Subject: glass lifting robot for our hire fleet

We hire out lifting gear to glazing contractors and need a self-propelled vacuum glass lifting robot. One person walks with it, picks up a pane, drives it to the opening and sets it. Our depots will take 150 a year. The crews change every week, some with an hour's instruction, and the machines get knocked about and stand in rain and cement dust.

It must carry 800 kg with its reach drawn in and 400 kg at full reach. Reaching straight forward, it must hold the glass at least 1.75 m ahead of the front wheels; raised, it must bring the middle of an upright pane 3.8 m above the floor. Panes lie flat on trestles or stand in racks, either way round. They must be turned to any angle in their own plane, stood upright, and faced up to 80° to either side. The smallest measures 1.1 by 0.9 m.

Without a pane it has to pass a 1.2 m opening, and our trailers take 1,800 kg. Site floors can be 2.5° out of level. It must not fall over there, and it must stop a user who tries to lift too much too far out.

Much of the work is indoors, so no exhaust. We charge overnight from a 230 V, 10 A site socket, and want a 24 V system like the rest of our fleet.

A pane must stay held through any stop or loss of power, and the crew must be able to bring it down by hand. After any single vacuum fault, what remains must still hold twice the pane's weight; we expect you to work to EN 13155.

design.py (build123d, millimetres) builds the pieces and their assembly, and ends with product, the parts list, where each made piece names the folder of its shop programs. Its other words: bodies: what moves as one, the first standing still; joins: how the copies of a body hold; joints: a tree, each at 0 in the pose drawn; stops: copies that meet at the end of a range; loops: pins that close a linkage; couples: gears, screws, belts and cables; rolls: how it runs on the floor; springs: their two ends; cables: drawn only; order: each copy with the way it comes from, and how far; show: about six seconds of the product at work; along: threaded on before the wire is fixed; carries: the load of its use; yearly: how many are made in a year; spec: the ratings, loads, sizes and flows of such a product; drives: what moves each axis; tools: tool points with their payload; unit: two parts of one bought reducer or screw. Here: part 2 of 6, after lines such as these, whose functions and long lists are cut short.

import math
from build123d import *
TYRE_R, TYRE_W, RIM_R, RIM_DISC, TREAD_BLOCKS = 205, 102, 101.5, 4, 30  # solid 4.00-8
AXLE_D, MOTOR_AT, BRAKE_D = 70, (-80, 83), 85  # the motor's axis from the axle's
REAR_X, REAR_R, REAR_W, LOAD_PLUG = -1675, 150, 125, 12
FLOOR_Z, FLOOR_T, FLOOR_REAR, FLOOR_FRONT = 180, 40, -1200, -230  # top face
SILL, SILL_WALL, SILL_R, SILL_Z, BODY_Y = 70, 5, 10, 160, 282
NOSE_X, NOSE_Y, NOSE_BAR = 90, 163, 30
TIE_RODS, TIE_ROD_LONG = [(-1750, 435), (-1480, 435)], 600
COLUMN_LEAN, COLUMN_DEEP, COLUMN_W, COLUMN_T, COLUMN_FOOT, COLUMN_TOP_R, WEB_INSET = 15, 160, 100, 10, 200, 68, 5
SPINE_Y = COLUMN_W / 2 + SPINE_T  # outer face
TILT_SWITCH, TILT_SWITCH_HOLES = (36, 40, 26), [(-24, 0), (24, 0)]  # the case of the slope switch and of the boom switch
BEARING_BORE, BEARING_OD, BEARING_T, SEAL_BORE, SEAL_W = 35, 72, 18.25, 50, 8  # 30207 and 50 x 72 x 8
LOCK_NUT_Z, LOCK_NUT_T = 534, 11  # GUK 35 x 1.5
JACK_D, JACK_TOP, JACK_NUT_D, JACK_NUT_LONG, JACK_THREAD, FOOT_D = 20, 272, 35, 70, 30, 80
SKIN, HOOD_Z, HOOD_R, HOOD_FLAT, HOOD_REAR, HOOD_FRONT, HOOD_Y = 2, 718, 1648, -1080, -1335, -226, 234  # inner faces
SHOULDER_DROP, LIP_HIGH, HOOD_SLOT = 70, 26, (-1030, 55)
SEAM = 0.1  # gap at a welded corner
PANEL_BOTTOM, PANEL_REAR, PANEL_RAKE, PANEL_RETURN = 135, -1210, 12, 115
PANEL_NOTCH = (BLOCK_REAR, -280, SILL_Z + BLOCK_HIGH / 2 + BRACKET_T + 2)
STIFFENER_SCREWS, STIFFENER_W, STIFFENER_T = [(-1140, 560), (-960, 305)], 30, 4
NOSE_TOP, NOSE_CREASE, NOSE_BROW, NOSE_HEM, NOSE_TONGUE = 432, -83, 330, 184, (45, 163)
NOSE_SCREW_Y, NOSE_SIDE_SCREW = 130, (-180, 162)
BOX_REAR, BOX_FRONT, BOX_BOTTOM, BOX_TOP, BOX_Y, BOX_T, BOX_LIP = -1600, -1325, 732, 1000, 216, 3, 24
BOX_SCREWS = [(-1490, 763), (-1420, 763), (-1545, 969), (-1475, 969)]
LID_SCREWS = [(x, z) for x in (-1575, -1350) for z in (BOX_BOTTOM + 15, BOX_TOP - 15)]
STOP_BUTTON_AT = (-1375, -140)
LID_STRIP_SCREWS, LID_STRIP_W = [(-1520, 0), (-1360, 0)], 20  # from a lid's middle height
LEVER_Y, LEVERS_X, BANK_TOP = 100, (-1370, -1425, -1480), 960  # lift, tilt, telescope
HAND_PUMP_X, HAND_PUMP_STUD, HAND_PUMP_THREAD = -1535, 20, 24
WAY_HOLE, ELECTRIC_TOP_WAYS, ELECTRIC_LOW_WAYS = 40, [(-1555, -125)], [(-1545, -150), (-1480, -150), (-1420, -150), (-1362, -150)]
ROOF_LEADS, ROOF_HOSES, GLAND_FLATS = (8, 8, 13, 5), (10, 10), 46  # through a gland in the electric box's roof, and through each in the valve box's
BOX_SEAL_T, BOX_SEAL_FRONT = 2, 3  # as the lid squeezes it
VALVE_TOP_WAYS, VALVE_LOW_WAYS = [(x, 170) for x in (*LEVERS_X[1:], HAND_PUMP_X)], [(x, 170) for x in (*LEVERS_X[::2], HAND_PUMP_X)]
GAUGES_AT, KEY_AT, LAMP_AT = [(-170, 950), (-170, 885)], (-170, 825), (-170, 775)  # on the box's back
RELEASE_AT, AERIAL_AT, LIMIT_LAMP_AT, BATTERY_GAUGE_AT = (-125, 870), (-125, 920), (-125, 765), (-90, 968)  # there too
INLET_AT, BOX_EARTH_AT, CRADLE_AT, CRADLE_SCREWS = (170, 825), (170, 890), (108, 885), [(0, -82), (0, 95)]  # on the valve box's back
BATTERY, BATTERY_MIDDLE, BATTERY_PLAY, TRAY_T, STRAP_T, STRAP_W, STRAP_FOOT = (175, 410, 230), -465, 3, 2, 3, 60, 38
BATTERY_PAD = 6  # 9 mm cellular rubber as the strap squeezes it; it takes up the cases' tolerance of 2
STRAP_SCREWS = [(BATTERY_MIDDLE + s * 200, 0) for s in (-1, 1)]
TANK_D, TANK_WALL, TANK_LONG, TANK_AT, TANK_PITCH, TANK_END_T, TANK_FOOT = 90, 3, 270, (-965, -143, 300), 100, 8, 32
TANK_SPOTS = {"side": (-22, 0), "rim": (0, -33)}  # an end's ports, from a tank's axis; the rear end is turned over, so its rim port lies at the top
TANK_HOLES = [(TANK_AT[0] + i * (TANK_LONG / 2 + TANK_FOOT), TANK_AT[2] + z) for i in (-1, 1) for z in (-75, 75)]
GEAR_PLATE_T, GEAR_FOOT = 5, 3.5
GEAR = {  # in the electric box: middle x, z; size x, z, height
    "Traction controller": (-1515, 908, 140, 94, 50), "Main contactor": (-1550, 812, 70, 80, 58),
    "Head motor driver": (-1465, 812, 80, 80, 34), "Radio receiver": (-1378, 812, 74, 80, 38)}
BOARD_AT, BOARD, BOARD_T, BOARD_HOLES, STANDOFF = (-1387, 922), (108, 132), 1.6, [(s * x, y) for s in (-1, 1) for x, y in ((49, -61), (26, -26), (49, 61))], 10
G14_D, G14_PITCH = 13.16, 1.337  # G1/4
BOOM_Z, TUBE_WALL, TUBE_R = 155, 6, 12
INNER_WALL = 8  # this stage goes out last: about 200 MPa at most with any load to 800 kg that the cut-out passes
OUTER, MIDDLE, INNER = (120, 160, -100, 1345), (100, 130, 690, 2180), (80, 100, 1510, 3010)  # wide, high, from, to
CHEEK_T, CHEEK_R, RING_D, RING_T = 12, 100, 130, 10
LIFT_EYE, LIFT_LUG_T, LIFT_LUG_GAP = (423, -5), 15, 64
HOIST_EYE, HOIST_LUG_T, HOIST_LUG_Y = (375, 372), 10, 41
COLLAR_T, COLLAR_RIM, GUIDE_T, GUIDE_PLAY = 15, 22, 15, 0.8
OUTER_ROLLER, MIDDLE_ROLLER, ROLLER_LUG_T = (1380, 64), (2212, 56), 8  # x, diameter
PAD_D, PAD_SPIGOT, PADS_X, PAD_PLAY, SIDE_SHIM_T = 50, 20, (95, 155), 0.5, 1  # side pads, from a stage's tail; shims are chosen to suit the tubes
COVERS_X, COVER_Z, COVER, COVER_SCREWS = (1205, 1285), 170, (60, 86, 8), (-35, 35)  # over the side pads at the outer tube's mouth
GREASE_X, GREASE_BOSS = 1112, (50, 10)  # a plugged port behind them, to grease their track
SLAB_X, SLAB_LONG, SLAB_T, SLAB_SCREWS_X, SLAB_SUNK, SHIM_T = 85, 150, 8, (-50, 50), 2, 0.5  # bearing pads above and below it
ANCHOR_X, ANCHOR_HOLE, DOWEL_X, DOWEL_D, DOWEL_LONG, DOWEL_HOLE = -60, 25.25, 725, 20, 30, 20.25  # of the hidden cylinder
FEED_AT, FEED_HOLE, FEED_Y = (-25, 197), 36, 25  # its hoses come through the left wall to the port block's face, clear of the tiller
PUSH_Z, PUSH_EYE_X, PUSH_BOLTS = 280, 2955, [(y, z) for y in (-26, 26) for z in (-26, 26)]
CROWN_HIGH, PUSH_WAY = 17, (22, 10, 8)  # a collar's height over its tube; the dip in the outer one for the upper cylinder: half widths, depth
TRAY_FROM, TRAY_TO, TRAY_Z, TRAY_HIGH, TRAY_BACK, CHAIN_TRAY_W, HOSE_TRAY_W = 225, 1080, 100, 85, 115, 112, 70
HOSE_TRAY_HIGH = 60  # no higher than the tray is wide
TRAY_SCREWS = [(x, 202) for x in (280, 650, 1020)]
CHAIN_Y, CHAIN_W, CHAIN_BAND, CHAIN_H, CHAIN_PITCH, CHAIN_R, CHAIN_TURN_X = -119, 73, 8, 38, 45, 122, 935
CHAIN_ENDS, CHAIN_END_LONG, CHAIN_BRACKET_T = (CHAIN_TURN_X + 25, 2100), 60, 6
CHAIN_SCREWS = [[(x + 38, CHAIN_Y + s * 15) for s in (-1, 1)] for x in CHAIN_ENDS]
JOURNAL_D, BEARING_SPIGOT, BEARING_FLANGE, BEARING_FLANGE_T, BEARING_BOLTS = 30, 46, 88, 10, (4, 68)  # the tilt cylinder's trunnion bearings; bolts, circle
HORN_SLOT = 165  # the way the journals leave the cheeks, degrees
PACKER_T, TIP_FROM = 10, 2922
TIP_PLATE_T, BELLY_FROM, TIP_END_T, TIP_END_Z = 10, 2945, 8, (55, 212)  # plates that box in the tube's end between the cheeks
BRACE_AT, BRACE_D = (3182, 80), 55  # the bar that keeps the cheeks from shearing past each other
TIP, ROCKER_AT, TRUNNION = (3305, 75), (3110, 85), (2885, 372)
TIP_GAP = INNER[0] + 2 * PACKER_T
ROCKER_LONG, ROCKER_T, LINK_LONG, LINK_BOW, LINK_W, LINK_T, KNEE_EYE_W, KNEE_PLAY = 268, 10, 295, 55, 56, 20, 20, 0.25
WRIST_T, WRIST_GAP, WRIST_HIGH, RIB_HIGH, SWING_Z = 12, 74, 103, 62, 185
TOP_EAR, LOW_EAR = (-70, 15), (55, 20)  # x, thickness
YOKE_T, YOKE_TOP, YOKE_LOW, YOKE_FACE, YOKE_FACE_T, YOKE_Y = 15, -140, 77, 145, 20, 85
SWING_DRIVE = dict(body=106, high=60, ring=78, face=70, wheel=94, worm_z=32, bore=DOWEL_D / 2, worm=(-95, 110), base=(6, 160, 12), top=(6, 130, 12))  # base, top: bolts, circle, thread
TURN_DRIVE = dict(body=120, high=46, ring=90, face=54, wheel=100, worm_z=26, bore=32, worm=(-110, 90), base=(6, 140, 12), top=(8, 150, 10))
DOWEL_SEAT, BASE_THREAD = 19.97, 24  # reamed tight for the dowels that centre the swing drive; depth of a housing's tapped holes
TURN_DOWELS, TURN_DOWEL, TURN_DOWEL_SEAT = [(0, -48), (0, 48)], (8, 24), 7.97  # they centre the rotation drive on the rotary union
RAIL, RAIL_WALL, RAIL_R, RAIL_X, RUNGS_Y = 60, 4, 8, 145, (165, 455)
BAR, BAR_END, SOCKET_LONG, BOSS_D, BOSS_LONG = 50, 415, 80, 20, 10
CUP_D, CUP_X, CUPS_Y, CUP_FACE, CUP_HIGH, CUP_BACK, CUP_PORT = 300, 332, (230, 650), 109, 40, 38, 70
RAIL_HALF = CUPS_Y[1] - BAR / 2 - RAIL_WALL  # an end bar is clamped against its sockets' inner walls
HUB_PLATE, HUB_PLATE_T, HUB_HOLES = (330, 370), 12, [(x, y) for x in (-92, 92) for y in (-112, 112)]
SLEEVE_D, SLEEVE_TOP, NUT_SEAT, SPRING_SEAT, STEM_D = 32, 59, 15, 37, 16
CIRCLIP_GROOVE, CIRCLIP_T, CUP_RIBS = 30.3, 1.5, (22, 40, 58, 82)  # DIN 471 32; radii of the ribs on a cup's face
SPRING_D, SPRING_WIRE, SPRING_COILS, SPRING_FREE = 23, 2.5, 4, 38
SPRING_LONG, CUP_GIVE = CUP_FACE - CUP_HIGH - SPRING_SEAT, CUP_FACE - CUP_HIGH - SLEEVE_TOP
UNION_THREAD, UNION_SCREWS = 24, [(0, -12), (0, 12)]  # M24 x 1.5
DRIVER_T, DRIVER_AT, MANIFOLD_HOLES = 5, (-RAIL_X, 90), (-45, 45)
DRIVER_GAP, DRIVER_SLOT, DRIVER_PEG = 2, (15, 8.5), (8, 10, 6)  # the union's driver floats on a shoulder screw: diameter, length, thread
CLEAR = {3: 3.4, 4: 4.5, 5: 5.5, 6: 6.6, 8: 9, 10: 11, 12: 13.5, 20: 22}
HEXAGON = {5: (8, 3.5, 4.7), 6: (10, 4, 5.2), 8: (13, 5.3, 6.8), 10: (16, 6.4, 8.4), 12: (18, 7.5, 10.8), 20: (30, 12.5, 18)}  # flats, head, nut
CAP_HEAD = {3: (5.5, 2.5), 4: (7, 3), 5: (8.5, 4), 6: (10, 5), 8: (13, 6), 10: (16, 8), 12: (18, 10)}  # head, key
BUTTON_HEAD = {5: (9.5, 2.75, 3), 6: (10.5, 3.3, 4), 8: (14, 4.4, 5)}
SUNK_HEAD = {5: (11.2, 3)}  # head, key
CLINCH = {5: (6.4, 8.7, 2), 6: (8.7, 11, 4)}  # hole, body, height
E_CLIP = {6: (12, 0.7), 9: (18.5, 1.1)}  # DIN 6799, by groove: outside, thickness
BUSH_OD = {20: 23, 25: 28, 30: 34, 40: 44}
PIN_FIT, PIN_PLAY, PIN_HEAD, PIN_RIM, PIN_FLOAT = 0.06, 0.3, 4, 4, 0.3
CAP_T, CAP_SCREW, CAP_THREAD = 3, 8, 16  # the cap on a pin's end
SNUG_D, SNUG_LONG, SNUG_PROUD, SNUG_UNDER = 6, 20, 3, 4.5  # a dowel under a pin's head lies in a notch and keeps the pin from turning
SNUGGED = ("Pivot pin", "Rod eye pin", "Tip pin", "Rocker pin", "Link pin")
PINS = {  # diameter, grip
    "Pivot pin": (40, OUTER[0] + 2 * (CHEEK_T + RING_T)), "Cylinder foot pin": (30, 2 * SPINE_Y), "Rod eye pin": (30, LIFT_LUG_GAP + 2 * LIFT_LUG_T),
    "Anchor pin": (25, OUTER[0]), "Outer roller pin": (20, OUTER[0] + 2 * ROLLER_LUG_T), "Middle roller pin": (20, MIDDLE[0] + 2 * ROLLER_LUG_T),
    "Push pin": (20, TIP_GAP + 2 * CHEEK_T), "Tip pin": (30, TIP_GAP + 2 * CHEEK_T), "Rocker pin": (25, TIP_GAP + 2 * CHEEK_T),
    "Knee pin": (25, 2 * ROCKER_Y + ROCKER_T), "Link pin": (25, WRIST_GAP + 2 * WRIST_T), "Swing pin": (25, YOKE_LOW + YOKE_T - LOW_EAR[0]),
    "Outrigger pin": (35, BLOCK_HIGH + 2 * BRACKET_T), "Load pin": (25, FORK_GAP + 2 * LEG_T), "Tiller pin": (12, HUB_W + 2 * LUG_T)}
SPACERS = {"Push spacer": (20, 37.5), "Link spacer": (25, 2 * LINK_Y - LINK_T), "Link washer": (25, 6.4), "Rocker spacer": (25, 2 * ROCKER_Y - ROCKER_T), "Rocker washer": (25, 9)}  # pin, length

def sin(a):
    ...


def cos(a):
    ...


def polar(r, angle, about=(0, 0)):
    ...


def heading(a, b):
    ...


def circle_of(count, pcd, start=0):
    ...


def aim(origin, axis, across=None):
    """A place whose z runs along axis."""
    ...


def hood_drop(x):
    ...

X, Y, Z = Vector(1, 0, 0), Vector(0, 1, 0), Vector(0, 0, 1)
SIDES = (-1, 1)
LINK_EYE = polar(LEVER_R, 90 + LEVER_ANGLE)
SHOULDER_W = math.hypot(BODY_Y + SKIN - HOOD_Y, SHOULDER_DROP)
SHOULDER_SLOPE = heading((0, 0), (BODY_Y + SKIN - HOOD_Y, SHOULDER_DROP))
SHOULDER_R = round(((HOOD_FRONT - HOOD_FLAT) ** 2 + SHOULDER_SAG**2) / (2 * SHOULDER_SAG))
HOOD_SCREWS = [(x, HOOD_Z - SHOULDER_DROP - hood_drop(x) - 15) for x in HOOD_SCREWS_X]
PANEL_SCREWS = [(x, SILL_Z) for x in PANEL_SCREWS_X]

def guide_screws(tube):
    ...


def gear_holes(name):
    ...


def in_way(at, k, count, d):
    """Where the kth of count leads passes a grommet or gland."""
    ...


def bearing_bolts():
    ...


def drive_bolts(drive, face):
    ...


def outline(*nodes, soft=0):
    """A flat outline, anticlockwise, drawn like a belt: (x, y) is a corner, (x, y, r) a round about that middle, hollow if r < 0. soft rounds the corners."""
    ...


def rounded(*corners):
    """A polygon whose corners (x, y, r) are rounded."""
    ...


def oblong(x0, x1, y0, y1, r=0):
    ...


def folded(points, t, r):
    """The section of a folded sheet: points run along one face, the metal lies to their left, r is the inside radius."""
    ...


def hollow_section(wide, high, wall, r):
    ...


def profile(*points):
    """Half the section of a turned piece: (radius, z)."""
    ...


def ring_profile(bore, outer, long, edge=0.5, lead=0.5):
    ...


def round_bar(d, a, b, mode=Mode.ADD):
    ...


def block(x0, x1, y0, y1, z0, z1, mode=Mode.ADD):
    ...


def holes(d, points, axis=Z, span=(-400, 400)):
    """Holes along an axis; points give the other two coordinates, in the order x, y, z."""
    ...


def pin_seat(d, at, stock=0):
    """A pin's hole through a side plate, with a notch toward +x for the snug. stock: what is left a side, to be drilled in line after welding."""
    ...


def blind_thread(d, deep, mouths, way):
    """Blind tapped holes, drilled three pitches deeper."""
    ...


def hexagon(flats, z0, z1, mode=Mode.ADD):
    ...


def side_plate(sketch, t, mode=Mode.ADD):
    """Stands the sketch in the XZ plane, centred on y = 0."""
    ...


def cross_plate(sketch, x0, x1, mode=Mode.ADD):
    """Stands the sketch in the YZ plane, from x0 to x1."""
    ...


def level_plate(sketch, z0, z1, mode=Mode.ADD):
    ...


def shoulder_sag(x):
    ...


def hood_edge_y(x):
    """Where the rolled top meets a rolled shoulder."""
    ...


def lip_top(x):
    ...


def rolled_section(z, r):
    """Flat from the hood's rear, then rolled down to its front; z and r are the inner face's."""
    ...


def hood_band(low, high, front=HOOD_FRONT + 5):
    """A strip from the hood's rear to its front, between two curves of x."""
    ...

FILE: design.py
def make_hood_top():
    end, half = HOOD_SLOT
    with BuildPart() as top:
        side_plate(rolled_section(HOOD_Z, HOOD_R), 2 * BODY_Y)
        level_plate(hood_band(lambda x: SEAM - hood_edge_y(x), lambda x: hood_edge_y(x) - SEAM), 0, 2 * HOOD_Z, Mode.INTERSECT)
        level_plate(oblong(HOOD_REAR - 50, end, -half, half, 30), 0, 2 * HOOD_Z, Mode.SUBTRACT)  # for the lift cylinder
    return top.part


def make_left_shoulder():
    """Drawn in its own plane: y runs down the slope."""
    slide = sin(SHOULDER_SLOPE) / cos(SHOULDER_SLOPE)
    with BuildPart() as strip:
        side_plate(rolled_section(0, SHOULDER_R), 4 * BODY_Y)
        level_plate(hood_band(lambda x: (hood_drop(x) - shoulder_sag(x) * cos(SHOULDER_SLOPE)) / sin(SHOULDER_SLOPE) + SEAM, lambda x: SHOULDER_W + shoulder_sag(x) * slide - SEAM), -HOOD_Z, HOOD_Z, Mode.INTERSECT)
    return strip.part


def make_right_shoulder():
    with BuildPart() as strip:
        add(mirror(make_left_shoulder(), Plane.XZ, mode=Mode.PRIVATE))
    return strip.part


def make_hood_lip():
    with BuildPart() as lip:
        side_plate(hood_band(lambda x: lip_top(x) - LIP_HIGH - hood_drop(x) / 50, lip_top, HOOD_FRONT), SKIN)
        holes(CLEAR[6], HOOD_SCREWS, Y)
    return lip.part


def make_hood_front():
    y, top, notch = BODY_Y + SKIN, HOOD_Z - hood_drop(HOOD_FRONT) - SEAM, NOSE_Y + SKIN + 2
    half = [(notch, NOSE_TOP + 2, 3), (notch, top - SHOULDER_DROP - 30, 2), (y, top - SHOULDER_DROP - 30), (y, top - SHOULDER_DROP), (HOOD_Y, top)]
    with BuildPart() as front:
        cross_plate(rounded(*half, *[(-c[0], *c[1:]) for c in half[::-1]]), 0, SKIN)
    return front.part


def make_left_panel():
    """The orange side, folded in at the front beside the nose and at the back before the ballast."""
    y, bend, top = BODY_Y + SKIN, 2 * SKIN, HOOD_Z - SHOULDER_DROP - 3
    front, (n0, n1, notch_top) = HOOD_FRONT - bend, PANEL_NOTCH
    back = aim((PANEL_REAR, 0, PANEL_BOTTOM), (-sin(PANEL_RAKE), 0, cos(PANEL_RAKE)), (cos(PANEL_RAKE), 0, sin(PANEL_RAKE)))
    long = (top - PANEL_BOTTOM) / cos(PANEL_RAKE) - 1
    low = polar(bend, PANEL_RAKE, (PANEL_REAR, PANEL_BOTTOM))
    high = polar(long, 90 + PANEL_RAKE, low)
    crest = [(x, high[1] - hood_drop(x)) for x in (HOOD_FLAT, (HOOD_FLAT + front) / 2, front)]
    with BuildPart() as panel:
        with BuildSketch(Plane.XZ.offset(-y)):
            with BuildLine():
                Polyline(crest[0], high, low, (n0, low[1]), (n0, notch_top), (n1, notch_top), (n1, low[1]), (front, low[1]), crest[2])
                ThreePointArc(*crest)
            make_face()
        extrude(amount=SKIN, dir=-Y)
        level_plate(folded([(HOOD_FRONT, NOSE_Y + 5), (HOOD_FRONT, y), (front - 1, y)], SKIN, SKIN) & oblong(front, HOOD_FRONT + 1, 0, y + 1), low[1], crest[2][1])
        extrude(back * (folded([(bend + 1, y), (0, y), (0, PANEL_RETURN)], SKIN, SKIN) & oblong(-1, bend, 0, y + 1)), amount=long, dir=back.z_axis.direction)
        extrude(back * (Plane.YZ * rounded((PANEL_RETURN, long), (y - 12, long), (HOOD_Y - 6, long + SHOULDER_DROP - 4, 3), (PANEL_RETURN, long + SHOULDER_DROP - 4, 3))), amount=SKIN, dir=back.x_axis.direction)
        holes(CLEAR[5], PANEL_SCREWS + STIFFENER_SCREWS, Y)
        holes(CLINCH[6][0], HOOD_SCREWS, Y)
    return panel.part


def make_right_panel():
    with BuildPart() as panel:
        add(mirror(make_left_panel(), Plane.XZ, mode=Mode.PRIVATE))
    return panel.part


def make_panel_stiffener():
    """Keeps the side panel from drumming."""
    with BuildPart() as strip:
        side_plate(outline(*[(*p, STIFFENER_W / 2) for p in STIFFENER_SCREWS]), STIFFENER_T)
        holes(5, STIFFENER_SCREWS, Y)
    return strip.part


def make_nose_top():
    x, (half, tongue) = NOSE_X + SKIN, NOSE_TONGUE
    with BuildPart() as top:
        side_plate(folded([(x, tongue), (x, NOSE_BROW), (NOSE_CREASE, NOSE_TOP), (HOOD_FRONT - 6, NOSE_TOP)], SKIN, SKIN), 2 * NOSE_Y)
        for s in SIDES:
            block(NOSE_X - 1, x + 1, s * half, s * NOSE_Y, tongue, NOSE_HEM, Mode.SUBTRACT)
        holes(CLEAR[6], [(s * NOSE_SCREW_Y, FLOOR_Z + NOSE_BAR / 2) for s in SIDES], X)
    return top.part


def nose_side(notch):
    x, rear, foot = NOSE_X + SKIN, HOOD_FRONT + SKIN + 1, NOSE_SIDE_SCREW[1] - 14
    with BuildPart() as side:
        side_plate(rounded((rear, foot, 3), (-140, foot, 3), *notch, (AXLE_D / 2 + 5, NOSE_HEM, 3), (x, NOSE_HEM), (x, NOSE_BROW, 2 * SKIN), (NOSE_CREASE, NOSE_TOP, 2 * SKIN), (rear, NOSE_TOP)), SKIN)
        holes(CLEAR[6], [NOSE_SIDE_SCREW], Y)
    return side.part


def make_left_nose_side():
    r = AXLE_D / 2 + 5
    return nose_side([(-140, NOSE_HEM, 3), (-r, NOSE_HEM, 3), (-r, TYRE_R + r, 25), (r, TYRE_R + r, 25)])


def make_right_nose_side():
    r, top, front = AXLE_D / 2 + 5, TYRE_R + MOTOR_AT[1] + BRAKE_D / 2 + 6, MOTOR_AT[0] + BRAKE_D / 2 + 7.5
    return nose_side([(-140, top, 45), (front, top, 45), (front, TYRE_R + r, 10), (r, TYRE_R + r, 25)])


def box_shell(side):
    """Inner wall, top and bottom with their lips, and back, folded from one blank. Its corner seams are filled with sealant under the paint"""
    y, bend = COLUMN_W / 2, 2 * BOX_T
    section = [(BOX_Y, BOX_TOP - BOX_LIP), (BOX_Y, BOX_TOP), (y, BOX_TOP), (y, BOX_BOTTOM), (BOX_Y, BOX_BOTTOM), (BOX_Y, BOX_BOTTOM + BOX_LIP)]
    with BuildPart() as shell:
        cross_plate(folded(section, BOX_T, BOX_T), BOX_REAR + bend, BOX_FRONT)
        level_plate(folded([(BOX_REAR, BOX_Y - bend), (BOX_REAR, y), (BOX_REAR + bend + 5, y)], BOX_T, BOX_T), BOX_BOTTOM + bend + 4, BOX_TOP - bend - 4)
        block(BOX_REAR, BOX_REAR + BOX_T, y + bend + 3, BOX_Y - bend, BOX_BOTTOM + BOX_T + 0.5, BOX_TOP - BOX_T - 0.5)
        block(BOX_REAR, BOX_REAR + BOX_T, BOX_Y - bend, BOX_Y, BOX_BOTTOM + bend, BOX_TOP - bend)
        for z in (BOX_BOTTOM, BOX_TOP - BOX_T):
            block(BOX_REAR, BOX_REAR + bend, y + bend + 3, BOX_Y - bend - 3, z, z + BOX_T)
        holes(CLEAR[8], BOX_SCREWS, Y, (0, y + 10))
        holes(CLINCH[5][0], LID_SCREWS, Y, (BOX_Y - 10, BOX_Y))
        if side < 0:
            mirror(about=Plane.XZ, mode=Mode.REPLACE)
    return shell.part


def make_electric_box():
    top, bottom, back = (BOX_TOP - 10, BOX_TOP), (BOX_BOTTOM, BOX_BOTTOM + 10), (BOX_REAR, BOX_REAR + 10)
    with BuildPart() as box:
        add(box_shell(-1))
        holes(22.3, [STOP_BUTTON_AT], Z, top)
        holes(WAY_HOLE, ELECTRIC_TOP_WAYS, Z, top)
        holes(WAY_HOLE, ELECTRIC_LOW_WAYS, Z, bottom)
        holes(22.3, [KEY_AT, LAMP_AT, RELEASE_AT, AERIAL_AT, LIMIT_LAMP_AT, BATTERY_GAUGE_AT], X, back)
        holes(13.5, GAUGES_AT, X, back)
    return box.part


def make_valve_box():
    top, bottom = (BOX_TOP - 10, BOX_TOP), (BOX_BOTTOM, BOX_BOTTOM + 10)
    with BuildPart() as box:
        add(box_shell(1))
        holes(26, [(x, LEVER_Y) for x in LEVERS_X], Z, top)
        holes(WAY_HOLE, [*VALVE_TOP_WAYS, (HAND_PUMP_X, LEVER_Y)], Z, top)
        holes(WAY_HOLE, VALVE_LOW_WAYS, Z, bottom)
        holes(22.3, [INLET_AT], X, (BOX_REAR, BOX_REAR + 10))
        holes(CLEAR[6], [BOX_EARTH_AT], X, (BOX_REAR, BOX_REAR + 10))
        holes(CLINCH[5][0], [(CRADLE_AT[0] + y, CRADLE_AT[1] + z) for y, z in CRADLE_SCREWS], X, (BOX_REAR, BOX_REAR + 10))
    return box.part


def make_box_lid():
    """Side and front, both on the seal; turned over for the other box."""
    half, front, y = (BOX_TOP - BOX_BOTTOM) / 2, BOX_FRONT + BOX_SEAL_FRONT + SKIN, BOX_Y + BOX_SEAL_T + SKIN
    with BuildPart() as lid:
        level_plate(folded([(front, COLUMN_W / 2 + 0.5), (front, y), (BOX_REAR, y)], SKIN, SKIN), -half, half)
        holes(CLEAR[5], [(x, z - BOX_BOTTOM - half) for x, z in LID_SCREWS] + LID_STRIP_SCREWS, Y, (BOX_Y - 1, BOX_Y + 10))
    return lid.part


def make_lid_stiffener():
    with BuildPart() as strip:
        side_plate(outline(*[(*p, LID_STRIP_W / 2) for p in LID_STRIP_SCREWS]), STIFFENER_T)
        holes(5, LID_STRIP_SCREWS, Y)
    return strip.part


def make_lid_seal():
    """Foam strip stuck round the inside of the lid, where it meets the box's edges."""
    half, y, front = (BOX_TOP - BOX_BOTTOM) / 2, COLUMN_W / 2 + 0.5, BOX_FRONT + BOX_SEAL_FRONT
    with BuildPart() as seal:
        level_plate(rounded((BOX_REAR, BOX_Y), (BOX_FRONT, BOX_Y), (BOX_FRONT, y), (front, y), (front, BOX_Y + BOX_SEAL_T, SKIN), (BOX_REAR, BOX_Y + BOX_SEAL_T)), -half, half)
        block(BOX_REAR + 12, front, BOX_Y - 10, BOX_Y + 10, BOX_LIP - half, half - BOX_LIP, Mode.SUBTRACT)
        block(BOX_FRONT, front, y + 12, BOX_Y - 10, 12 - half, half - 12, Mode.SUBTRACT)
        holes(CLEAR[5], [(x, z - BOX_BOTTOM - half) for x, z in LID_SCREWS], Y, (BOX_Y - 1, BOX_Y + 10))
    return seal.part


def make_gear_plate():
    """Carries the electric gear; held by the box's own four screws."""
    with BuildPart() as plate:
        side_plate(oblong(BOX_REAR + 10, BOX_FRONT - 5, BOX_BOTTOM + 8, BOX_TOP - 8, 5), GEAR_PLATE_T)
        holes(CLEAR[8], BOX_SCREWS, Y)
        holes(4, [(GEAR[name][0] + x, GEAR[name][1] + z) for name in GEAR for x, z in gear_holes(name)], Y)
        holes(3, [(BOARD_AT[0] + x, BOARD_AT[1] + z) for x, z in BOARD_HOLES], Y)
    return plate.part


def make_relay_board():
    with BuildPart() as board:
        Box(*BOARD, BOARD_T, align=(Align.CENTER, Align.CENTER, Align.MIN))
        holes(3.2, BOARD_HOLES)
    return board.part


# ================================================================ under the hood
def make_battery_tray():
    y, x = BATTERY[1] / 2 + BATTERY_PLAY + TRAY_T, BATTERY[0] + 1.5 * BATTERY_PLAY + STRAP_FOOT + 2
    with BuildPart() as tray:
        cross_plate(folded([(-y, 30), (-y, 0), (y, 0), (y, 30)], TRAY_T, TRAY_T), BATTERY_MIDDLE - x, BATTERY_MIDDLE + x)
        holes(CLEAR[8], STRAP_SCREWS)
    return tray.part


def make_battery_strap():
    x, top = BATTERY[0] + 1.5 * BATTERY_PLAY, BATTERY[2] + BATTERY_PAD
    with BuildPart() as strap:
        side_plate(Pos(BATTERY_MIDDLE, 0) * folded([(-x - STRAP_FOOT, 0), (-x, 0), (-x, top), (x, top), (x, 0), (x + STRAP_FOOT, 0)], STRAP_T, STRAP_T), STRAP_W)
        holes(CLEAR[8], STRAP_SCREWS)
    return strap.part


def make_tank_tube():
    with BuildPart() as tube:
        round_bar(TANK_D, (-TANK_LONG / 2, 0, 0), (TANK_LONG / 2, 0, 0))
        holes(TANK_D - 2 * TANK_WALL, [(0, 0)], X)
    return tube.part


def make_tank_end():
    """Closes both reserve tanks, with two G1/4 ports into each; its foot screws to the spine."""
    wall, half = -SPINE_Y - TANK_AT[1], (TANK_PITCH + TANK_D) / 2 + 8
    with BuildPart() as end:
        level_plate(folded([(TANK_FOOT + 26, wall), (0, wall), (0, -TANK_D / 2 - 8)], TANK_END_T, 1.5 * TANK_END_T), -half, half)
        holes(CLEAR[8], [(TANK_FOOT, z - TANK_AT[2]) for _, z in TANK_HOLES[:2]], Y)
        holes(G14_D, [(y, s * TANK_PITCH / 2 + z) for y, z in TANK_SPOTS.values() for s in SIDES], X, (-1, 10))
    return end.part


# ================================================================ boom
def boom_tube(tube, pads, wall=TUBE_WALL):
    wide, high, x0, x1 = tube
    with BuildPart() as part:
        cross_plate(Pos(0, BOOM_Z) * hollow_section(wide, high, wall, TUBE_R), x0, x1)
        if pads:
            holes(PAD_SPIGOT, [(x0 + x, BOOM_Z) for x in PADS_X], Y)
            holes(5, [(x0 + SLAB_X + x, 0) for x in SLAB_SCREWS_X])
    return part.part


def make_outer_tube():
    with BuildPart() as tube:
        add(boom_tube(OUTER, False))
        holes(ANCHOR_HOLE, [(ANCHOR_X, BOOM_Z)], Y)
        holes(6, TRAY_SCREWS + [(x, COVER_Z + z) for x in COVERS_X for z in COVER_SCREWS], Y)
        holes(PAD_D, [(x, COVER_Z) for x in COVERS_X], Y)
        holes(CLEAR[8], [(GREASE_X, COVER_Z)], Y)
        holes(FEED_HOLE, [FEED_AT], Y, (0, OUTER[0]))
        holes(4, [(HOIST_EYE[0] + x, y) for x, y in TILT_SWITCH_HOLES], Z, (BOOM_Z, BOOM_Z + OUTER[1]))
    return tube.part


def make_grease_boss():
    r, high = GREASE_BOSS[0] / 2, GREASE_BOSS[1]
    with BuildPart() as boss:
        revolve(profile((4, 0), (r - 0.5, 0), (r, 0.5), (r, high - 1), (r - 1, high), (4, high)))
    return boss.part


def make_middle_tube():
    with BuildPart() as tube:
        add(boom_tube(MIDDLE, True))
        holes(DOWEL_HOLE, [(DOWEL_X, BOOM_Z)], Y)
    return tube.part


def make_inner_tube():
    return boom_tube(INNER, True, INNER_WALL)


def make_pivot_cheek():
    top = BOOM_Z - 30
    with BuildPart() as plate:
        side_plate(outline((0, 0, CHEEK_R), (TRAY_FROM - 10, top - 25), (TRAY_FROM - 10, top), (-CHEEK_R, top), soft=4), CHEEK_T)
        holes(40, [(0, 0)], Y)
    return plate.part


def make_pivot_ring(stock=0):
    with BuildPart() as ring:
        round_bar(RING_D, (0, -RING_T / 2, 0), (0, RING_T / 2, 0))
        pin_seat(40, (0, 0), stock)
    return ring.part


def make_lift_lug(stock=0):
    under = BOOM_Z - OUTER[1] / 2
    with BuildPart() as plate:
        side_plate(outline((*LIFT_EYE, 40), (LIFT_EYE[0] + 110, under), (LIFT_EYE[0] - 90, under)), LIFT_LUG_T)
        pin_seat(30, LIFT_EYE, stock)
    return plate.part


def make_hoist_lug():
    top = BOOM_Z + OUTER[1] / 2
    with BuildPart() as plate:
        side_plate(outline((HOIST_EYE[0] - 120, top), (HOIST_EYE[0] + 90, top), (*HOIST_EYE, 26)), HOIST_LUG_T)
        holes(24, [HOIST_EYE], Y)
    return plate.part


def make_boom_end_plate():
    with BuildPart() as plate:
        cross_plate(oblong(3 - OUTER[0] / 2, OUTER[0] / 2 - 3, 3 - OUTER[1] / 2, OUTER[1] / 2 - 3, 9), -6, 0)
    return plate.part


def saddle(tube, wide, high, inner_r, top=()):
    """An open collar round three sides of a tube wide x high, as large as the mouth of tube."""
    y, low, crown = tube[0] / 2 + COLLAR_RIM, BOOM_Z - tube[1] / 2 + 30, BOOM_Z + tube[1] / 2 + CROWN_HIGH
    return rounded((-y, low, 3), (-wide / 2, low), (-wide / 2, BOOM_Z + high / 2, inner_r), (wide / 2, BOOM_Z + high / 2, inner_r), (wide / 2, low), (y, low, 3), (y, crown, 12), *[(a, b or crown, r) for a, b, r in top], (-y, crown, 12))


def push_way():
    """The upper telescope cylinder's free end dips under load, and passes through here as the middle stage draws in."""
    rim, floor, deep = PUSH_WAY
    low = BOOM_Z + OUTER[1] / 2 + CROWN_HIGH - deep
    return [(rim, 0, 6), (floor, low, 6), (-floor, low, 6), (-rim, 0, 6)]


def make_outer_collar():
    with BuildPart() as collar:
        cross_plate(saddle(OUTER, OUTER[0] + 0.6, OUTER[1], TUBE_R - 1, push_way()), -COLLAR_T, 0)
        holes(8, guide_screws(OUTER), X)
    return collar.part


def make_middle_collar():
    """Its tongue carries the upper telescope cylinder."""
    with BuildPart() as collar:
        cross_plate(saddle(MIDDLE, MIDDLE[0] + 0.6, MIDDLE[1], TUBE_R - 1, [(40, 0, 6), (40, PUSH_Z + 39, 8), (-40, PUSH_Z + 39, 8), (-40, 0, 6)]), -COLLAR_T, 0)
        holes(8, guide_screws(MIDDLE), X)
        holes(50.4, [(0, PUSH_Z)], X)
        holes(CLEAR[8], [(y, PUSH_Z + z) for y, z in PUSH_BOLTS], X)
    return collar.part


def mouth_guide(tube, stage, top=()):
    with BuildPart() as guide:
        cross_plate(saddle(tube, stage[0] + 2 * GUIDE_PLAY, stage[1] + 2 * GUIDE_PLAY, TUBE_R, top), 0, GUIDE_T)
        holes(CLEAR[8], guide_screws(tube), X)
    return guide.part


def make_outer_guide():
    return mouth_guide(OUTER, MIDDLE, push_way())

def make_middle_guide():
    return mouth_guide(MIDDLE, INNER)


def roller_lug(tube, stage, roller):
    middle, step, rear = (roller[0], BOOM_Z - (stage[1] + roller[1]) / 2), BOOM_Z - tube[1] / 2 + 29, tube[3] - 100
    with BuildPart() as plate:
        side_plate(outline((*middle, 25), (tube[3] + GUIDE_T, step), (tube[3] - COLLAR_T - 1, step), (tube[3] - COLLAR_T - 1, step + 18), (rear, step + 18), (rear, step - 12), soft=3), ROLLER_LUG_T)
        holes(20 + PIN_PLAY, [middle], Y)
    return plate.part


def make_outer_roller_lug():
    return roller_lug(OUTER, MIDDLE, OUTER_ROLLER)


def make_middle_roller_lug():
    return roller_lug(MIDDLE, INNER, MIDDLE_ROLLER)


def make_outer_roller():
    with BuildPart() as roller:
        revolve(ring_profile(BUSH_OD[20], OUTER_ROLLER[1] - 0.2, OUTER[0] - 1, 2))
    return roller.part


def make_middle_roller():
    with BuildPart() as roller:
        revolve(ring_profile(BUSH_OD[20], MIDDLE_ROLLER[1] - 0.2, MIDDLE[0] - 1, 2))
    return roller.part


def slab(tube, t):
    """As wide as the tube's flat, so that the load goes into the side walls."""
    y = tube[0] / 2 - TUBE_R
    with BuildPart() as plate:
        level_plate(oblong(-SLAB_LONG / 2, SLAB_LONG / 2, -y, y, 8), 0, t)
        holes(CLEAR[5], [(x, 0) for x in SLAB_SCREWS_X])
    return plate.part


def bearing_pad(tube):
    with BuildPart() as pad:
        add(slab(tube, SLAB_T))
        with Locations(*[(x, 0, SLAB_T) for x in SLAB_SCREWS_X]):
            CounterSinkHole(CLEAR[5] / 2, SUNK_HEAD[5][0] / 2 + SLAB_SUNK, counter_sink_angle=90)
    return pad.part


def make_middle_pad():
    return bearing_pad(MIDDLE)


def make_inner_pad():
    return bearing_pad(INNER)


def make_middle_shim():
    return slab(MIDDLE, SHIM_T)


def make_inner_shim():
    return slab(INNER, SHIM_T)


def make_side_pad():
    """A button, pressed through its shim into a reamed hole in a stage's tail; the next tube shuts it in."""
    r, s, foot, top = PAD_D / 2, PAD_SPIGOT / 2 + 0.045, 0.5 - TUBE_WALL - SIDE_SHIM_T, (OUTER[0] - MIDDLE[0]) / 2 - TUBE_WALL - PAD_PLAY - SIDE_SHIM_T
    with BuildPart() as pad:
        revolve(profile((0, foot), (s - 0.8, foot), (s, foot + 0.8), (s, 0), (r, 0), (r, top - 1), (r - 1.5, top), (0, top)))
    return pad.part


def make_side_shim():
    return plain_ring(PAD_SPIGOT + 0.5, PAD_D - 1, SIDE_SHIM_T)


def make_mouth_pad():
    """Lies in a window of the outer tube."""
    r, top = PAD_D / 2 - 0.15, (OUTER[0] - MIDDLE[0]) / 2 - PAD_PLAY - SIDE_SHIM_T
    with BuildPart() as pad:
        revolve(profile((0, 0), (r - 1.5, 0), (r, 1), (r, top - 0.5), (r - 0.5, top), (0, top)))
    return pad.part


def make_pad_cover():
    wide, high, t = COVER
    with BuildPart() as plate:
        level_plate(oblong(-wide / 2, wide / 2, -high / 2, high / 2, 5), 0, t)
        holes(CLEAR[6], [(0, y) for y in COVER_SCREWS])
    return plate.part


def boom_tray(side, wide, high):
    y = OUTER[0] / 2
    section = [(y, TRAY_Z + TRAY_BACK), (y, TRAY_Z), (y + wide, TRAY_Z), (y + wide, TRAY_Z + high)]
    with BuildPart() as tray:
        cross_plate(folded([(side * a, b) for a, b in section][::side], SKIN, SKIN), TRAY_FROM, TRAY_TO)
        holes(CLEAR[6], TRAY_SCREWS, Y)
    return tray.part


def make_chain_tray():
    with BuildPart() as tray:
        add(boom_tray(-1, CHAIN_TRAY_W, TRAY_HIGH))
        holes(CLEAR[6], CHAIN_SCREWS[0])
    return tray.part


def make_hose_tray():
    return boom_tray(1, HOSE_TRAY_W, HOSE_TRAY_HIGH)


def make_chain_bracket():
    with BuildPart() as plate:
        level_plate(oblong(CHAIN_ENDS[1] + 4, MIDDLE[3] - COLLAR_T - 4, CHAIN_Y - CHAIN_W / 2 - 4, -10, 4), 0, CHAIN_BRACKET_T)
        holes(6, CHAIN_SCREWS[1])
    return plate.part


def make_tip_packer():
    flat = INNER[1] / 2 - TUBE_R - 1
    with BuildPart() as plate:
        side_plate(oblong(TIP_FROM + 3, INNER[3], BOOM_Z - flat, BOOM_Z + flat, 3), PACKER_T)
    return plate.part


def tip_flange(start):
    with BuildPart() as plate:
        block(start, INNER[3], -TIP_GAP / 2, TIP_GAP / 2, 0, TIP_PLATE_T)
    return plate.part


def make_tip_top_plate():
    return tip_flange(TIP_FROM + 6)


def make_tip_belly_plate():
    """Stops short of the middle stage's roller."""
    return tip_flange(BELLY_FROM)


def make_tip_end_plate():
    with BuildPart() as plate:
        block(0, TIP_END_T, -TIP_GAP / 2, TIP_GAP / 2, *TIP_END_Z)
    return plate.part


def make_tip_brace():
    with BuildPart() as bar:
        round_bar(BRACE_D, (0, -TIP_GAP / 2, 0), (0, TIP_GAP / 2, 0))
    return bar.part


def make_tip_cheek(stock=0):
    with BuildPart() as plate:
        side_plate(outline((TIP_FROM + 43, 45), (*TIP, 40), (3062, 280), (*TRUNNION, BEARING_FLANGE / 2 + 4), (TIP_FROM, 250), (TIP_FROM, 122), soft=6), CHEEK_T)
        pin_seat(30, TIP, stock)
        pin_seat(25, ROCKER_AT, stock)
        holes(20 + PIN_PLAY, [(PUSH_EYE_X, PUSH_Z)], Y)
        holes(BEARING_SPIGOT + 0.2, [TRUNNION], Y)
        side_plate(Pos(TRUNNION) * Rot(0, 0, HORN_SLOT) * oblong(0, BEARING_FLANGE, -JOURNAL_D / 2 - 0.5, JOURNAL_D / 2 + 0.5), CHEEK_T, Mode.SUBTRACT)
        holes(8, [(TRUNNION[0] + x, TRUNNION[1] + z) for x, z in bearing_bolts()], Y)
    return plate.part


def make_trunnion_bearing():
    """Goes over a journal from outside; its spigot sits in the cheek."""
    bore, spigot, r, top = BUSH_OD[JOURNAL_D] / 2, BEARING_SPIGOT / 2, BEARING_FLANGE / 2, BEARING_FLANGE_T
    with BuildPart() as housing:
        revolve(profile((bore + 0.5, -CHEEK_T), (spigot - 1, -CHEEK_T), (spigot, 1 - CHEEK_T), (spigot, 0), (r, 0), (r, top - 1), (r - 1, top), (bore + 0.5, top), (bore, top - 0.5), (bore, 0.5 - CHEEK_T)))
        holes(CLEAR[8], circle_of(*BEARING_BOLTS, 45))
    return housing.part


def make_rocker():
    with BuildPart() as plate:
        side_plate(outline((0, 0, 27), (ROCKER_LONG, 0, 27)), ROCKER_T)
        holes(BUSH_OD[25], [(0, 0), (ROCKER_LONG, 0)], Y)
    return plate.part


def make_curved_link():
    with BuildPart() as plate:
        with BuildSketch(Plane.XZ):
            SlotArc(Edge.make_three_point_arc((0, 0), (LINK_LONG / 2, LINK_BOW), (LINK_LONG, 0)), LINK_W)
        extrude(amount=LINK_T / 2, both=True)
        holes(BUSH_OD[25], [(0, 0), (LINK_LONG, 0)], Y)
    return plate.part


# ================================================================ wrist and yoke
def make_wrist_side(stock=0):
    edge, ear = LOW_EAR[0] + LOW_EAR[1] + 7, TOP_EAR[0] - 4
    with BuildPart() as plate:
        side_plate(outline((0, 0, 42), (edge - 22, 0, 22), (edge, WRIST_HIGH), (ear, WRIST_HIGH), (ear, SWING_Z - SWING_DRIVE["body"] - 4), (*LINK_EYE, 27), soft=3), WRIST_T)
        holes(55.4, [(0, 0)], Y)
        pin_seat(25, LINK_EYE, stock)
    return plate.part


def make_wrist_boss():
    with BuildPart() as boss:
        revolve(ring_profile(BUSH_OD[30], 55, TIP_GAP - 0.6, 1, 1))
    return boss.part


def make_top_ear():
    """Its shoulders stand on the wrist's sides."""
    y, out = WRIST_GAP / 2, WRIST_GAP / 2 + WRIST_T
    with BuildPart() as plate:
        cross_plate(outline((-y, 60), (y, 60), (y, WRIST_HIGH), (out, WRIST_HIGH), (0, SWING_Z, SWING_DRIVE["ring"] + 4), (-out, WRIST_HIGH), (-y, WRIST_HIGH)), 0, TOP_EAR[1])
        holes(CLEAR[12], [(b, SWING_Z + a) for a, b in drive_bolts(SWING_DRIVE, "top")], X)
        holes(DOWEL_SEAT, [(0, SWING_Z)], X)
    return plate.part


def make_low_ear():
    y = WRIST_GAP / 2
    with BuildPart() as plate:
        cross_plate(outline((-y, 10), (y, 10), (y, WRIST_HIGH), (24, WRIST_HIGH + 18), (0, SWING_Z, 28), (-24, WRIST_HIGH + 18), (-y, WRIST_HIGH)), 0, LOW_EAR[1])
        holes(BUSH_OD[25], [(0, SWING_Z)], X)
    return plate.part


def make_wrist_web():
    with BuildPart() as plate:
        block(sum(TOP_EAR), LOW_EAR[0], -WRIST_GAP / 2, WRIST_GAP / 2, 0, WRIST_T)
    return plate.part


def make_wrist_rib():
    """Ties the two ears together close to the swing axis."""
    with BuildPart() as plate:
        block(sum(TOP_EAR), LOW_EAR[0], -WRIST_T / 2, WRIST_T / 2, 0, RIB_HIGH)
    return plate.part


def make_yoke_top():
    with BuildPart() as plate:
        cross_plate(outline((0, 0, SWING_DRIVE["base"][1] / 2 + 16), (YOKE_Y - 5, YOKE_FACE), (5 - YOKE_Y, YOKE_FACE)), -YOKE_T, 0)
        holes(CLEAR[12], [(b, a) for a, b in drive_bolts(SWING_DRIVE, "base")], X)
        holes(DOWEL_SEAT, [(0, 0)], X)
    return plate.part


def make_yoke_bottom():
    with BuildPart() as plate:
        cross_plate(outline((0, 0, 36), (YOKE_Y - 20, YOKE_FACE), (20 - YOKE_Y, YOKE_FACE)), 0, YOKE_T)
        holes(25, [(0, 0)], X)
    return plate.part


def make_yoke_face():
    with BuildPart() as plate:
        level_plate(oblong(YOKE_TOP - YOKE_T - 6, YOKE_LOW + YOKE_T + 5, -YOKE_Y - 3, YOKE_Y + 3, 6), 0, YOKE_FACE_T)
        holes(CLEAR[12], drive_bolts(TURN_DRIVE, "base"))
        holes(UNION_THREAD, [(0, 0)])
        holes(TURN_DOWEL_SEAT, TURN_DOWELS)
    return plate.part


# ================================================================ cup frame
def make_frame_rail():
    with BuildPart() as rail:
        side_plate(hollow_section(RAIL, RAIL, RAIL_WALL, RAIL_R), 2 * RAIL_HALF)
        holes(DRIVER_PEG[2], [(0, DRIVER_AT[1])], Z, (0, RAIL))
    return rail.part


def rung():
    with BuildPart() as tube:
        cross_plate(hollow_section(RAIL, RAIL, RAIL_WALL, RAIL_R), RAIL / 2 - RAIL_X, RAIL_X - RAIL / 2)
    return tube.part


def make_outer_rung():
    return rung()


def make_inner_rung():
    with BuildPart() as tube:
        add(rung())
        holes(4, [(x, 0) for x in MANIFOLD_HOLES], Y, (0, RAIL))
    return tube.part


def make_bar_socket():
    with BuildPart() as socket:
        cross_plate(hollow_section(RAIL, RAIL, RAIL_WALL, RAIL_R), -SOCKET_LONG / 2, SOCKET_LONG / 2)
        holes(CLEAR[10], [(0, 0)], Y, (0, RAIL))
    return socket.part


def make_bolt_boss():
    """Its bolt passes through a hole in the cup bar and presses on the bar's far wall."""
    r = BOSS_D / 2
    with BuildPart() as boss:
        revolve(profile((5, 0), (r - 0.5, 0), (r, 0.5), (r, BOSS_LONG - 0.5), (r - 0.5, BOSS_LONG), (5, BOSS_LONG)))
    return boss.part


def make_cup_stub():
    with BuildPart() as stub:
        cross_plate(hollow_section(BAR, BAR, RAIL_WALL, RAIL_R), RAIL_X + RAIL / 2, BAR_END)
        holes(SLEEVE_D, [(CUP_X, 0)])
    return stub.part


def make_cup_bar():
    with BuildPart() as bar:
        cross_plate(hollow_section(BAR, BAR, RAIL_WALL, RAIL_R), -BAR_END, BAR_END)
        holes(SLEEVE_D, [(s * CUP_X, 0) for s in SIDES])
        holes(CLEAR[10], [(x, 0) for x in (-RAIL_X, 0, RAIL_X)], Y, (0, BAR))
    return bar.part


def make_hub_plate():
    with BuildPart() as plate:
        level_plate(oblong(-HUB_PLATE[0] / 2, HUB_PLATE[0] / 2, -HUB_PLATE[1] / 2, HUB_PLATE[1] / 2, 15), -HUB_PLATE_T, 0)
        holes(2 * TURN_DRIVE["bore"], [(0, 0)])
        holes(CLEAR[10], drive_bolts(TURN_DRIVE, "top"))
        holes(14, HUB_HOLES)
    return plate.part


def make_union_driver():
    """Turns the rotary union's sleeve with the frame. Its slot passes on the turn alone, so that the sleeve finds its own centre."""
    with BuildPart() as bar:
        level_plate(outline((0, 0, 24), (*DRIVER_AT, 14)), 0, DRIVER_T)
        holes(CLEAR[6], UNION_SCREWS)
        with BuildSketch():
            with Locations(DRIVER_AT):
                SlotOverall(*DRIVER_SLOT, rotation=heading((0, 0), DRIVER_AT))
        extrude(amount=DRIVER_T, mode=Mode.SUBTRACT)
    return bar.part


def make_cup_sleeve():
    """Guides a cup's stem; the spring stands in its upper recess, the stem's nut in its lower one.
    Its flange carries the pane, and a circlip lets it out, so that an end bar passes its sockets."""
    r, flange, seat, guide, room, root = SLEEVE_D / 2 - 0.1, (RAIL - BAR) / 2, (RAIL + BAR) / 2 + 0.1, STEM_D / 2 + 0.05, SPRING_D / 2 + 0.5, CIRCLIP_GROOVE / 2
    with BuildPart() as sleeve:
        revolve(profile((13.5, 0), (19.5, 0), (20, 0.5), (20, flange), (r, flange), (r, seat), (root, seat), (root, seat + CIRCLIP_T + 0.1), (r, seat + CIRCLIP_T + 0.1), (r, SLEEVE_TOP - 0.5), (r - 0.5, SLEEVE_TOP),
                        (room + 0.5, SLEEVE_TOP), (room, SLEEVE_TOP - 0.5), (room, SPRING_SEAT), (guide + 0.5, SPRING_SEAT), (guide, SPRING_SEAT - 0.5), (guide, NUT_SEAT), (13.5, NUT_SEAT)))
    return sleeve.part


def make_cup_spring():
    with BuildPart() as spring:
        round_bar(SPRING_D, (0, 0, 0), (0, 0, SPRING_LONG))
        holes(SPRING_D - 2 * SPRING_WIRE, [(0, 0)])
    return spring.part


# ================================================================ pins and spacers
def pin(name):
    """Headed, and tapped for the cap on its end; z = 0 lies under the head."""
    d, grip = PINS[name]
    r, head, end = (d - PIN_FIT) / 2, d / 2 + PIN_RIM, -grip - PIN_FLOAT
    with BuildPart() as part:
        revolve(profile((0, end), (r - 1, end), (r, end + 1), (r, 0), (head, 0), (head, PIN_HEAD - 1), (head - 1, PIN_HEAD), (0, PIN_HEAD)))
        blind_thread(CAP_SCREW, CAP_THREAD, [(0, 0, end)], Z)
        if name in SNUGGED:
            holes(SNUG_D, [(0, -SNUG_UNDER)], X)
    return part.part


def pin_cap(d):
    with BuildPart() as cap:
        round_bar(d + 2 * PIN_RIM, (0, 0, 0), (0, 0, CAP_T))
        holes(CLEAR[CAP_SCREW], [(0, 0)])
    return cap.part


def spacer(name):
    d, long = SPACERS[name]
    with BuildPart() as part:
        revolve(ring_profile(d + 0.3, d + 10, long))
    return part.part


def make_pivot_pin():
    return pin("Pivot pin")


def make_cylinder_foot_pin():
    return pin("Cylinder foot pin")


def make_rod_eye_pin():
    return pin("Rod eye pin")


def make_anchor_pin():
    return pin("Anchor pin")


def make_outer_roller_pin():
    return pin("Outer roller pin")


def make_middle_roller_pin():
    return pin("Middle roller pin")


def make_push_pin():
    return pin("Push pin")


def make_tip_pin():
    return pin("Tip pin")


def make_rocker_pin():
    return pin("Rocker pin")


def make_knee_pin():
    return pin("Knee pin")


def make_link_pin():
    return pin("Link pin")


def make_swing_pin():
    return pin("Swing pin")


def make_outrigger_pin():
    return pin("Outrigger pin")


def make_load_pin():
    """The rear wheel's axle, which weighs what that wheel carries. Its snug keeps it upright"""
    d, grip = PINS["Load pin"]
    with BuildPart() as part:
        add(pin("Load pin"))
        round_bar(24, (0, 0, PIN_HEAD), (0, 0, LOAD_PLUG + 8))
        round_bar(12, (0, 0, LOAD_PLUG), (0, 20, LOAD_PLUG))  # M12 plug, keyed; its lead runs up the fork in a steel conduit
        round_bar(SNUG_D, (0, 0, -SNUG_UNDER), (-d / 2 - SNUG_PROUD, 0, -SNUG_UNDER))
    return part.part


def make_tiller_pin():
    """Grooved for a DIN 6799 clip."""
    d, grip = PINS["Tiller pin"]
    r, head, start = (d - PIN_FIT) / 2, d / 2 + PIN_RIM, -grip - PIN_FLOAT
    end = start - 1.5
    with BuildPart() as part:
        revolve(profile((0, end - 3), (r - 1, end - 3), (r, end - 2), (r, end), (4.5, end), (4.5, start), (r, start), (r, 0), (head, 0), (head, PIN_HEAD - 1), (head - 1, PIN_HEAD), (0, PIN_HEAD)))
    return part.part


def make_pin_cap_20():
    return pin_cap(20)


def make_pin_cap_25():
    return pin_cap(25)


def make_pin_cap_30():
    return pin_cap(30)


def make_pin_cap_35():
    return pin_cap(35)


def make_pin_cap_40():
    return pin_cap(40)


def make_push_spacer():
    return spacer("Push spacer")


def make_link_spacer():
    return spacer("Link spacer")


def make_link_washer():
    return spacer("Link washer")


def make_rocker_spacer():
    return spacer("Rocker spacer")


def make_rocker_washer():
    return spacer("Rocker washer")


# ================================================================ standard parts
def shank(d, long):
    revolve(profile((0, -long), (d / 2 - 0.4, -long), (d / 2, 0.4 - long), (d / 2, 0), (0, 0)))


def cap_screw(d, long):
    head, key = CAP_HEAD[d]
    with BuildPart() as screw:
        shank(d, long)
        revolve(profile((0, 0), (head / 2, 0), (head / 2, 0.9 * d), (head / 2 - 0.1 * d, d), (0, d)))
        hexagon(key, 0.45 * d, d, Mode.SUBTRACT)
    return screw.part


def button_screw(d, long):
    head, high, key = BUTTON_HEAD[d]
    with BuildPart() as screw:
        shank(d, long)
        revolve(profile((0, 0), (head / 2, 0), (head / 2, 0.2 * high), (0.4 * head, 0.65 * high), (0.25 * head, high), (0, high)))
        hexagon(key, 0.35 * high, high, Mode.SUBTRACT)
    return screw.part


def sunk_screw(d, long):
    head, key = SUNK_HEAD[d]
    with BuildPart() as screw:
        shank(d, long)
        revolve(profile((0, 0), (0, -head / 2), (head / 2, 0)))
        hexagon(key, -0.4 * d, 0, Mode.SUBTRACT)
    return screw.part


def hex_bolt(d, long):
    with BuildPart() as bolt:
        shank(d, long)
        hexagon(HEXAGON[d][0], 0, HEXAGON[d][1])
    return bolt.part


def make_driver_peg():
    """ISO 7379 shoulder screw; z = 0 is the shoulder."""
    d, long, size = DRIVER_PEG
    with BuildPart() as screw:
        shank(size, 11)
        revolve(profile((0, 0), (d / 2, 0), (d / 2, long), (6.5, long), (6.5, long + 5), (6, long + 5.5), (0, long + 5.5)))
        hexagon(4, long + 2.2, long + 5.5, Mode.SUBTRACT)
    return screw.part


def nut(d, locking=False):
    flats, _, high = HEXAGON[d]
    with BuildPart() as part:
        hexagon(flats, 0, high)
        if locking:
            revolve(profile((0, high), (0.47 * flats, high), (0.4 * flats, high + 0.3 * d), (0, high + 0.3 * d)))
        holes(d, [(0, 0)])
    return part.part


def plain_ring(bore, outer, long):
    with BuildPart() as ring:
        round_bar(outer, (0, 0, 0), (0, 0, long))
        holes(bore, [(0, 0)])
    return ring.part


def make_tie_rod():
    with BuildPart() as rod:
        revolve(profile((0, -TIE_ROD_LONG), (9.4, -TIE_ROD_LONG), (10, 0.6 - TIE_ROD_LONG), (10, -0.6), (9.4, 0), (0, 0)))
    return rod.part


def dowel(d, long):
    with BuildPart() as part:
        revolve(profile((0, 0), (0.4 * d, 0), (d / 2, 0.1 * d), (d / 2, long - 0.1 * d), (0.4 * d, long), (0, long)))
    return part.part


def make_pull_dowel():
    """Tapped M10 at its outer end for a slide hammer."""
    with BuildPart() as part:
        add(dowel(DOWEL_D, DOWEL_LONG))
        blind_thread(10, 14, [(0, 0, DOWEL_LONG)], -Z)
    return part.part


def bush(d, long):
    with BuildPart() as part:
        revolve(ring_profile(d, BUSH_OD[d], long, 0.5, 0.3))
    return part.part


def e_clip(groove):
    outer, t = E_CLIP[groove]
    with BuildPart() as clip:
        add(plain_ring(groove, outer, t))
        block(-0.43 * groove, 0.43 * groove, -outer, 0, 0, t, Mode.SUBTRACT)
    return clip.part


def make_circlip():
    r = CIRCLIP_GROOVE / 2
    with BuildPart() as clip:
        round_bar(2 * r + 5.2, (0, 1, 0), (0, 1, CIRCLIP_T))
        level_plate(oblong(-7, 7, -r - 5.2, 2 - r, 2.5), 0, CIRCLIP_T)
        holes(2 * r, [(0, 0)])
        holes(2.5, [(s * 4, -r - 2.3) for s in SIDES])
        block(-1, 1, -2 * r, 0, 0, CIRCLIP_T, Mode.SUBTRACT)
    return clip.part


def clinch_nut(d):
    hole, body, high = CLINCH[d]
    with BuildPart() as part:
        revolve(profile((d / 2, -0.9), (hole / 2, -0.9), (hole / 2, 0), (body / 2, 0), (body / 2, high), (d / 2, high)))
    return part.part


def make_flange_nut():
    with BuildPart() as part:
        revolve(profile((0, 0), (13, 0), (13, 1.8), (9, 4), (0, 4)))
        hexagon(18, 0, 12)
        holes(12, [(0, 0)])
    return part.part


def make_wing_nut():
    with BuildPart() as part:
        revolve(profile((0, 0), (17, 0), (14, 22), (0, 22)))
        side_plate(outline((-15, 2), (15, 2), (24, 20, 9), (6, 20), (-6, 20), (-24, 20, 9)), 7)
        holes(JACK_D, [(0, 0)])
        holes(5, [(0, 11)], Y)
    return part.part


def make_jack_foot():
    """Threaded stud, hexagon and swivel foot; z = 0 is the floor."""
    with BuildPart() as foot:
        revolve(profile((0, 0), (FOOT_D / 2, 0), (FOOT_D / 2, 9), (18, 24), (14, 42), (0, 42)))
        hexagon(28, 42, 58)
        round_bar(JACK_D, (0, 0, 58), (0, 0, JACK_TOP))
        holes(5, [(0, JACK_TOP - 11)], Y)
    return foot.part


def make_lock_pin():
    long = PINS["Outrigger pin"][1] + 14
    with BuildPart() as part:
        revolve(profile((0, -long), (4, -long), (6, 6 - long), (6, 0), (8.5, 0), (8.5, 3), (0, 3)))
        block(-3, 3, -5, 5, 3, 14)
        with Locations(Location((0, 0, 25), (90, 0, 0))):
            Torus(15, 1.2)
    return part.part


def make_standoff():
    with BuildPart() as post:
        hexagon(5.5, 0, STANDOFF)
        shank(3, 4.5)
        round_bar(3, (0, 0, STANDOFF - 7), (0, 0, STANDOFF), Mode.SUBTRACT)
    return post.part


def make_grommet():
    r, t = WAY_HOLE / 2, BOX_T
    with BuildPart() as part:
        revolve(profile((r - 4, 2.2), (r - 4, -t - 2.2), (r, -t - 2.2), (r + 1.5, -t), (r, -t), (r, 0), (r + 4, 0), (r + 4, 2.2)))
    return part.part


def roof_gland(leads):
    """M40 x 1.5, with a split insert that seals and grips each lead."""
    r = WAY_HOLE / 2
    with BuildPart() as gland:
        revolve(profile((0, -12), (r, -12), (r, 0), (r + 1, 0), (r + 1, 18), (r - 4, 22), (0, 22)))
        hexagon(GLAND_FLATS, 0, 6)
        for k, d in enumerate(leads):
            holes(d + 0.1, [in_way((0, 0), k, len(leads), d)])
    return gland.part


def panel_nut(bore, flats):
    with BuildPart() as part:
        hexagon(flats, 0, 5)
        holes(bore, [(0, 0)])
    return part.part


def make_tube_plug():
    inside = BAR / 2 - RAIL_WALL + 0.03
    with BuildPart() as plug:
        level_plate(oblong(-BAR / 2, BAR / 2, -BAR / 2, BAR / 2, RAIL_R), 0, 5)
        level_plate(hollow_section(2 * inside, 2 * inside, 2, RAIL_R - RAIL_WALL), -17, 0)
    return plug.part


def make_bearing_cup():
    r = BEARING_OD / 2
    with BuildPart() as cup:
        revolve(profile((29, 0), (r - 1.2, 0), (r, 1.2), (r, 15), (32.7, 15)))
    return cup.part


def make_bearing_cone():
    """Inner ring with its rollers."""
    r = BEARING_BORE / 2
    with BuildPart() as cone:
        revolve(profile((r, 1.25), (22, 1.25), (22, 3), (29.7, 3), (32.4, 14), (26, 15.5), (26, BEARING_T), (r + 1.2, BEARING_T), (r, BEARING_T - 1.2)))
    return cone.part


def make_shaft_seal():
    a, b = SEAL_BORE / 2, BEARING_OD / 2
    with BuildPart() as seal:
        revolve(profile((a, 0), (b, 0), (b, SEAL_W), (b - 2, SEAL_W), (b - 2, 2), (a + 3, 2), (a + 3, 6.5), (a, 5.5)))
    return seal.part


def make_bearing_nut():
    with BuildPart() as part:
        revolve(ring_profile(BEARING_BORE, 52, LOCK_NUT_T, 1))
        with PolarLocations(26, 4):
            Box(4, 5, 3 * LOCK_NUT_T, mode=Mode.SUBTRACT)
    return part.part


# ================================================================ bought units: running gear
def make_tyre():
    w = TYRE_W / 2
    half = [(RIM_R, 37), (112, 37), (116, 42), (150, w, 60), (TYRE_R - 5, w - 3, 16), (TYRE_R, 14, 60), (TYRE_R, 2.5), (TYRE_R - 7, 2)]
    with BuildPart() as tyre:
        revolve(profile(*half, *[(c[0], -c[1], *c[2:]) for c in half[::-1]]))
        with Locations(*[Rot(0, 0, (k + (s > 0) / 2) * 360 / TREAD_BLOCKS) * Pos(TYRE_R + 4, 0, s * 32) * Rot(12, -s * 14, 0) for s in SIDES for k in range(TREAD_BLOCKS)]):
            Box(30, 11, 44, mode=Mode.SUBTRACT)
    return tyre.part
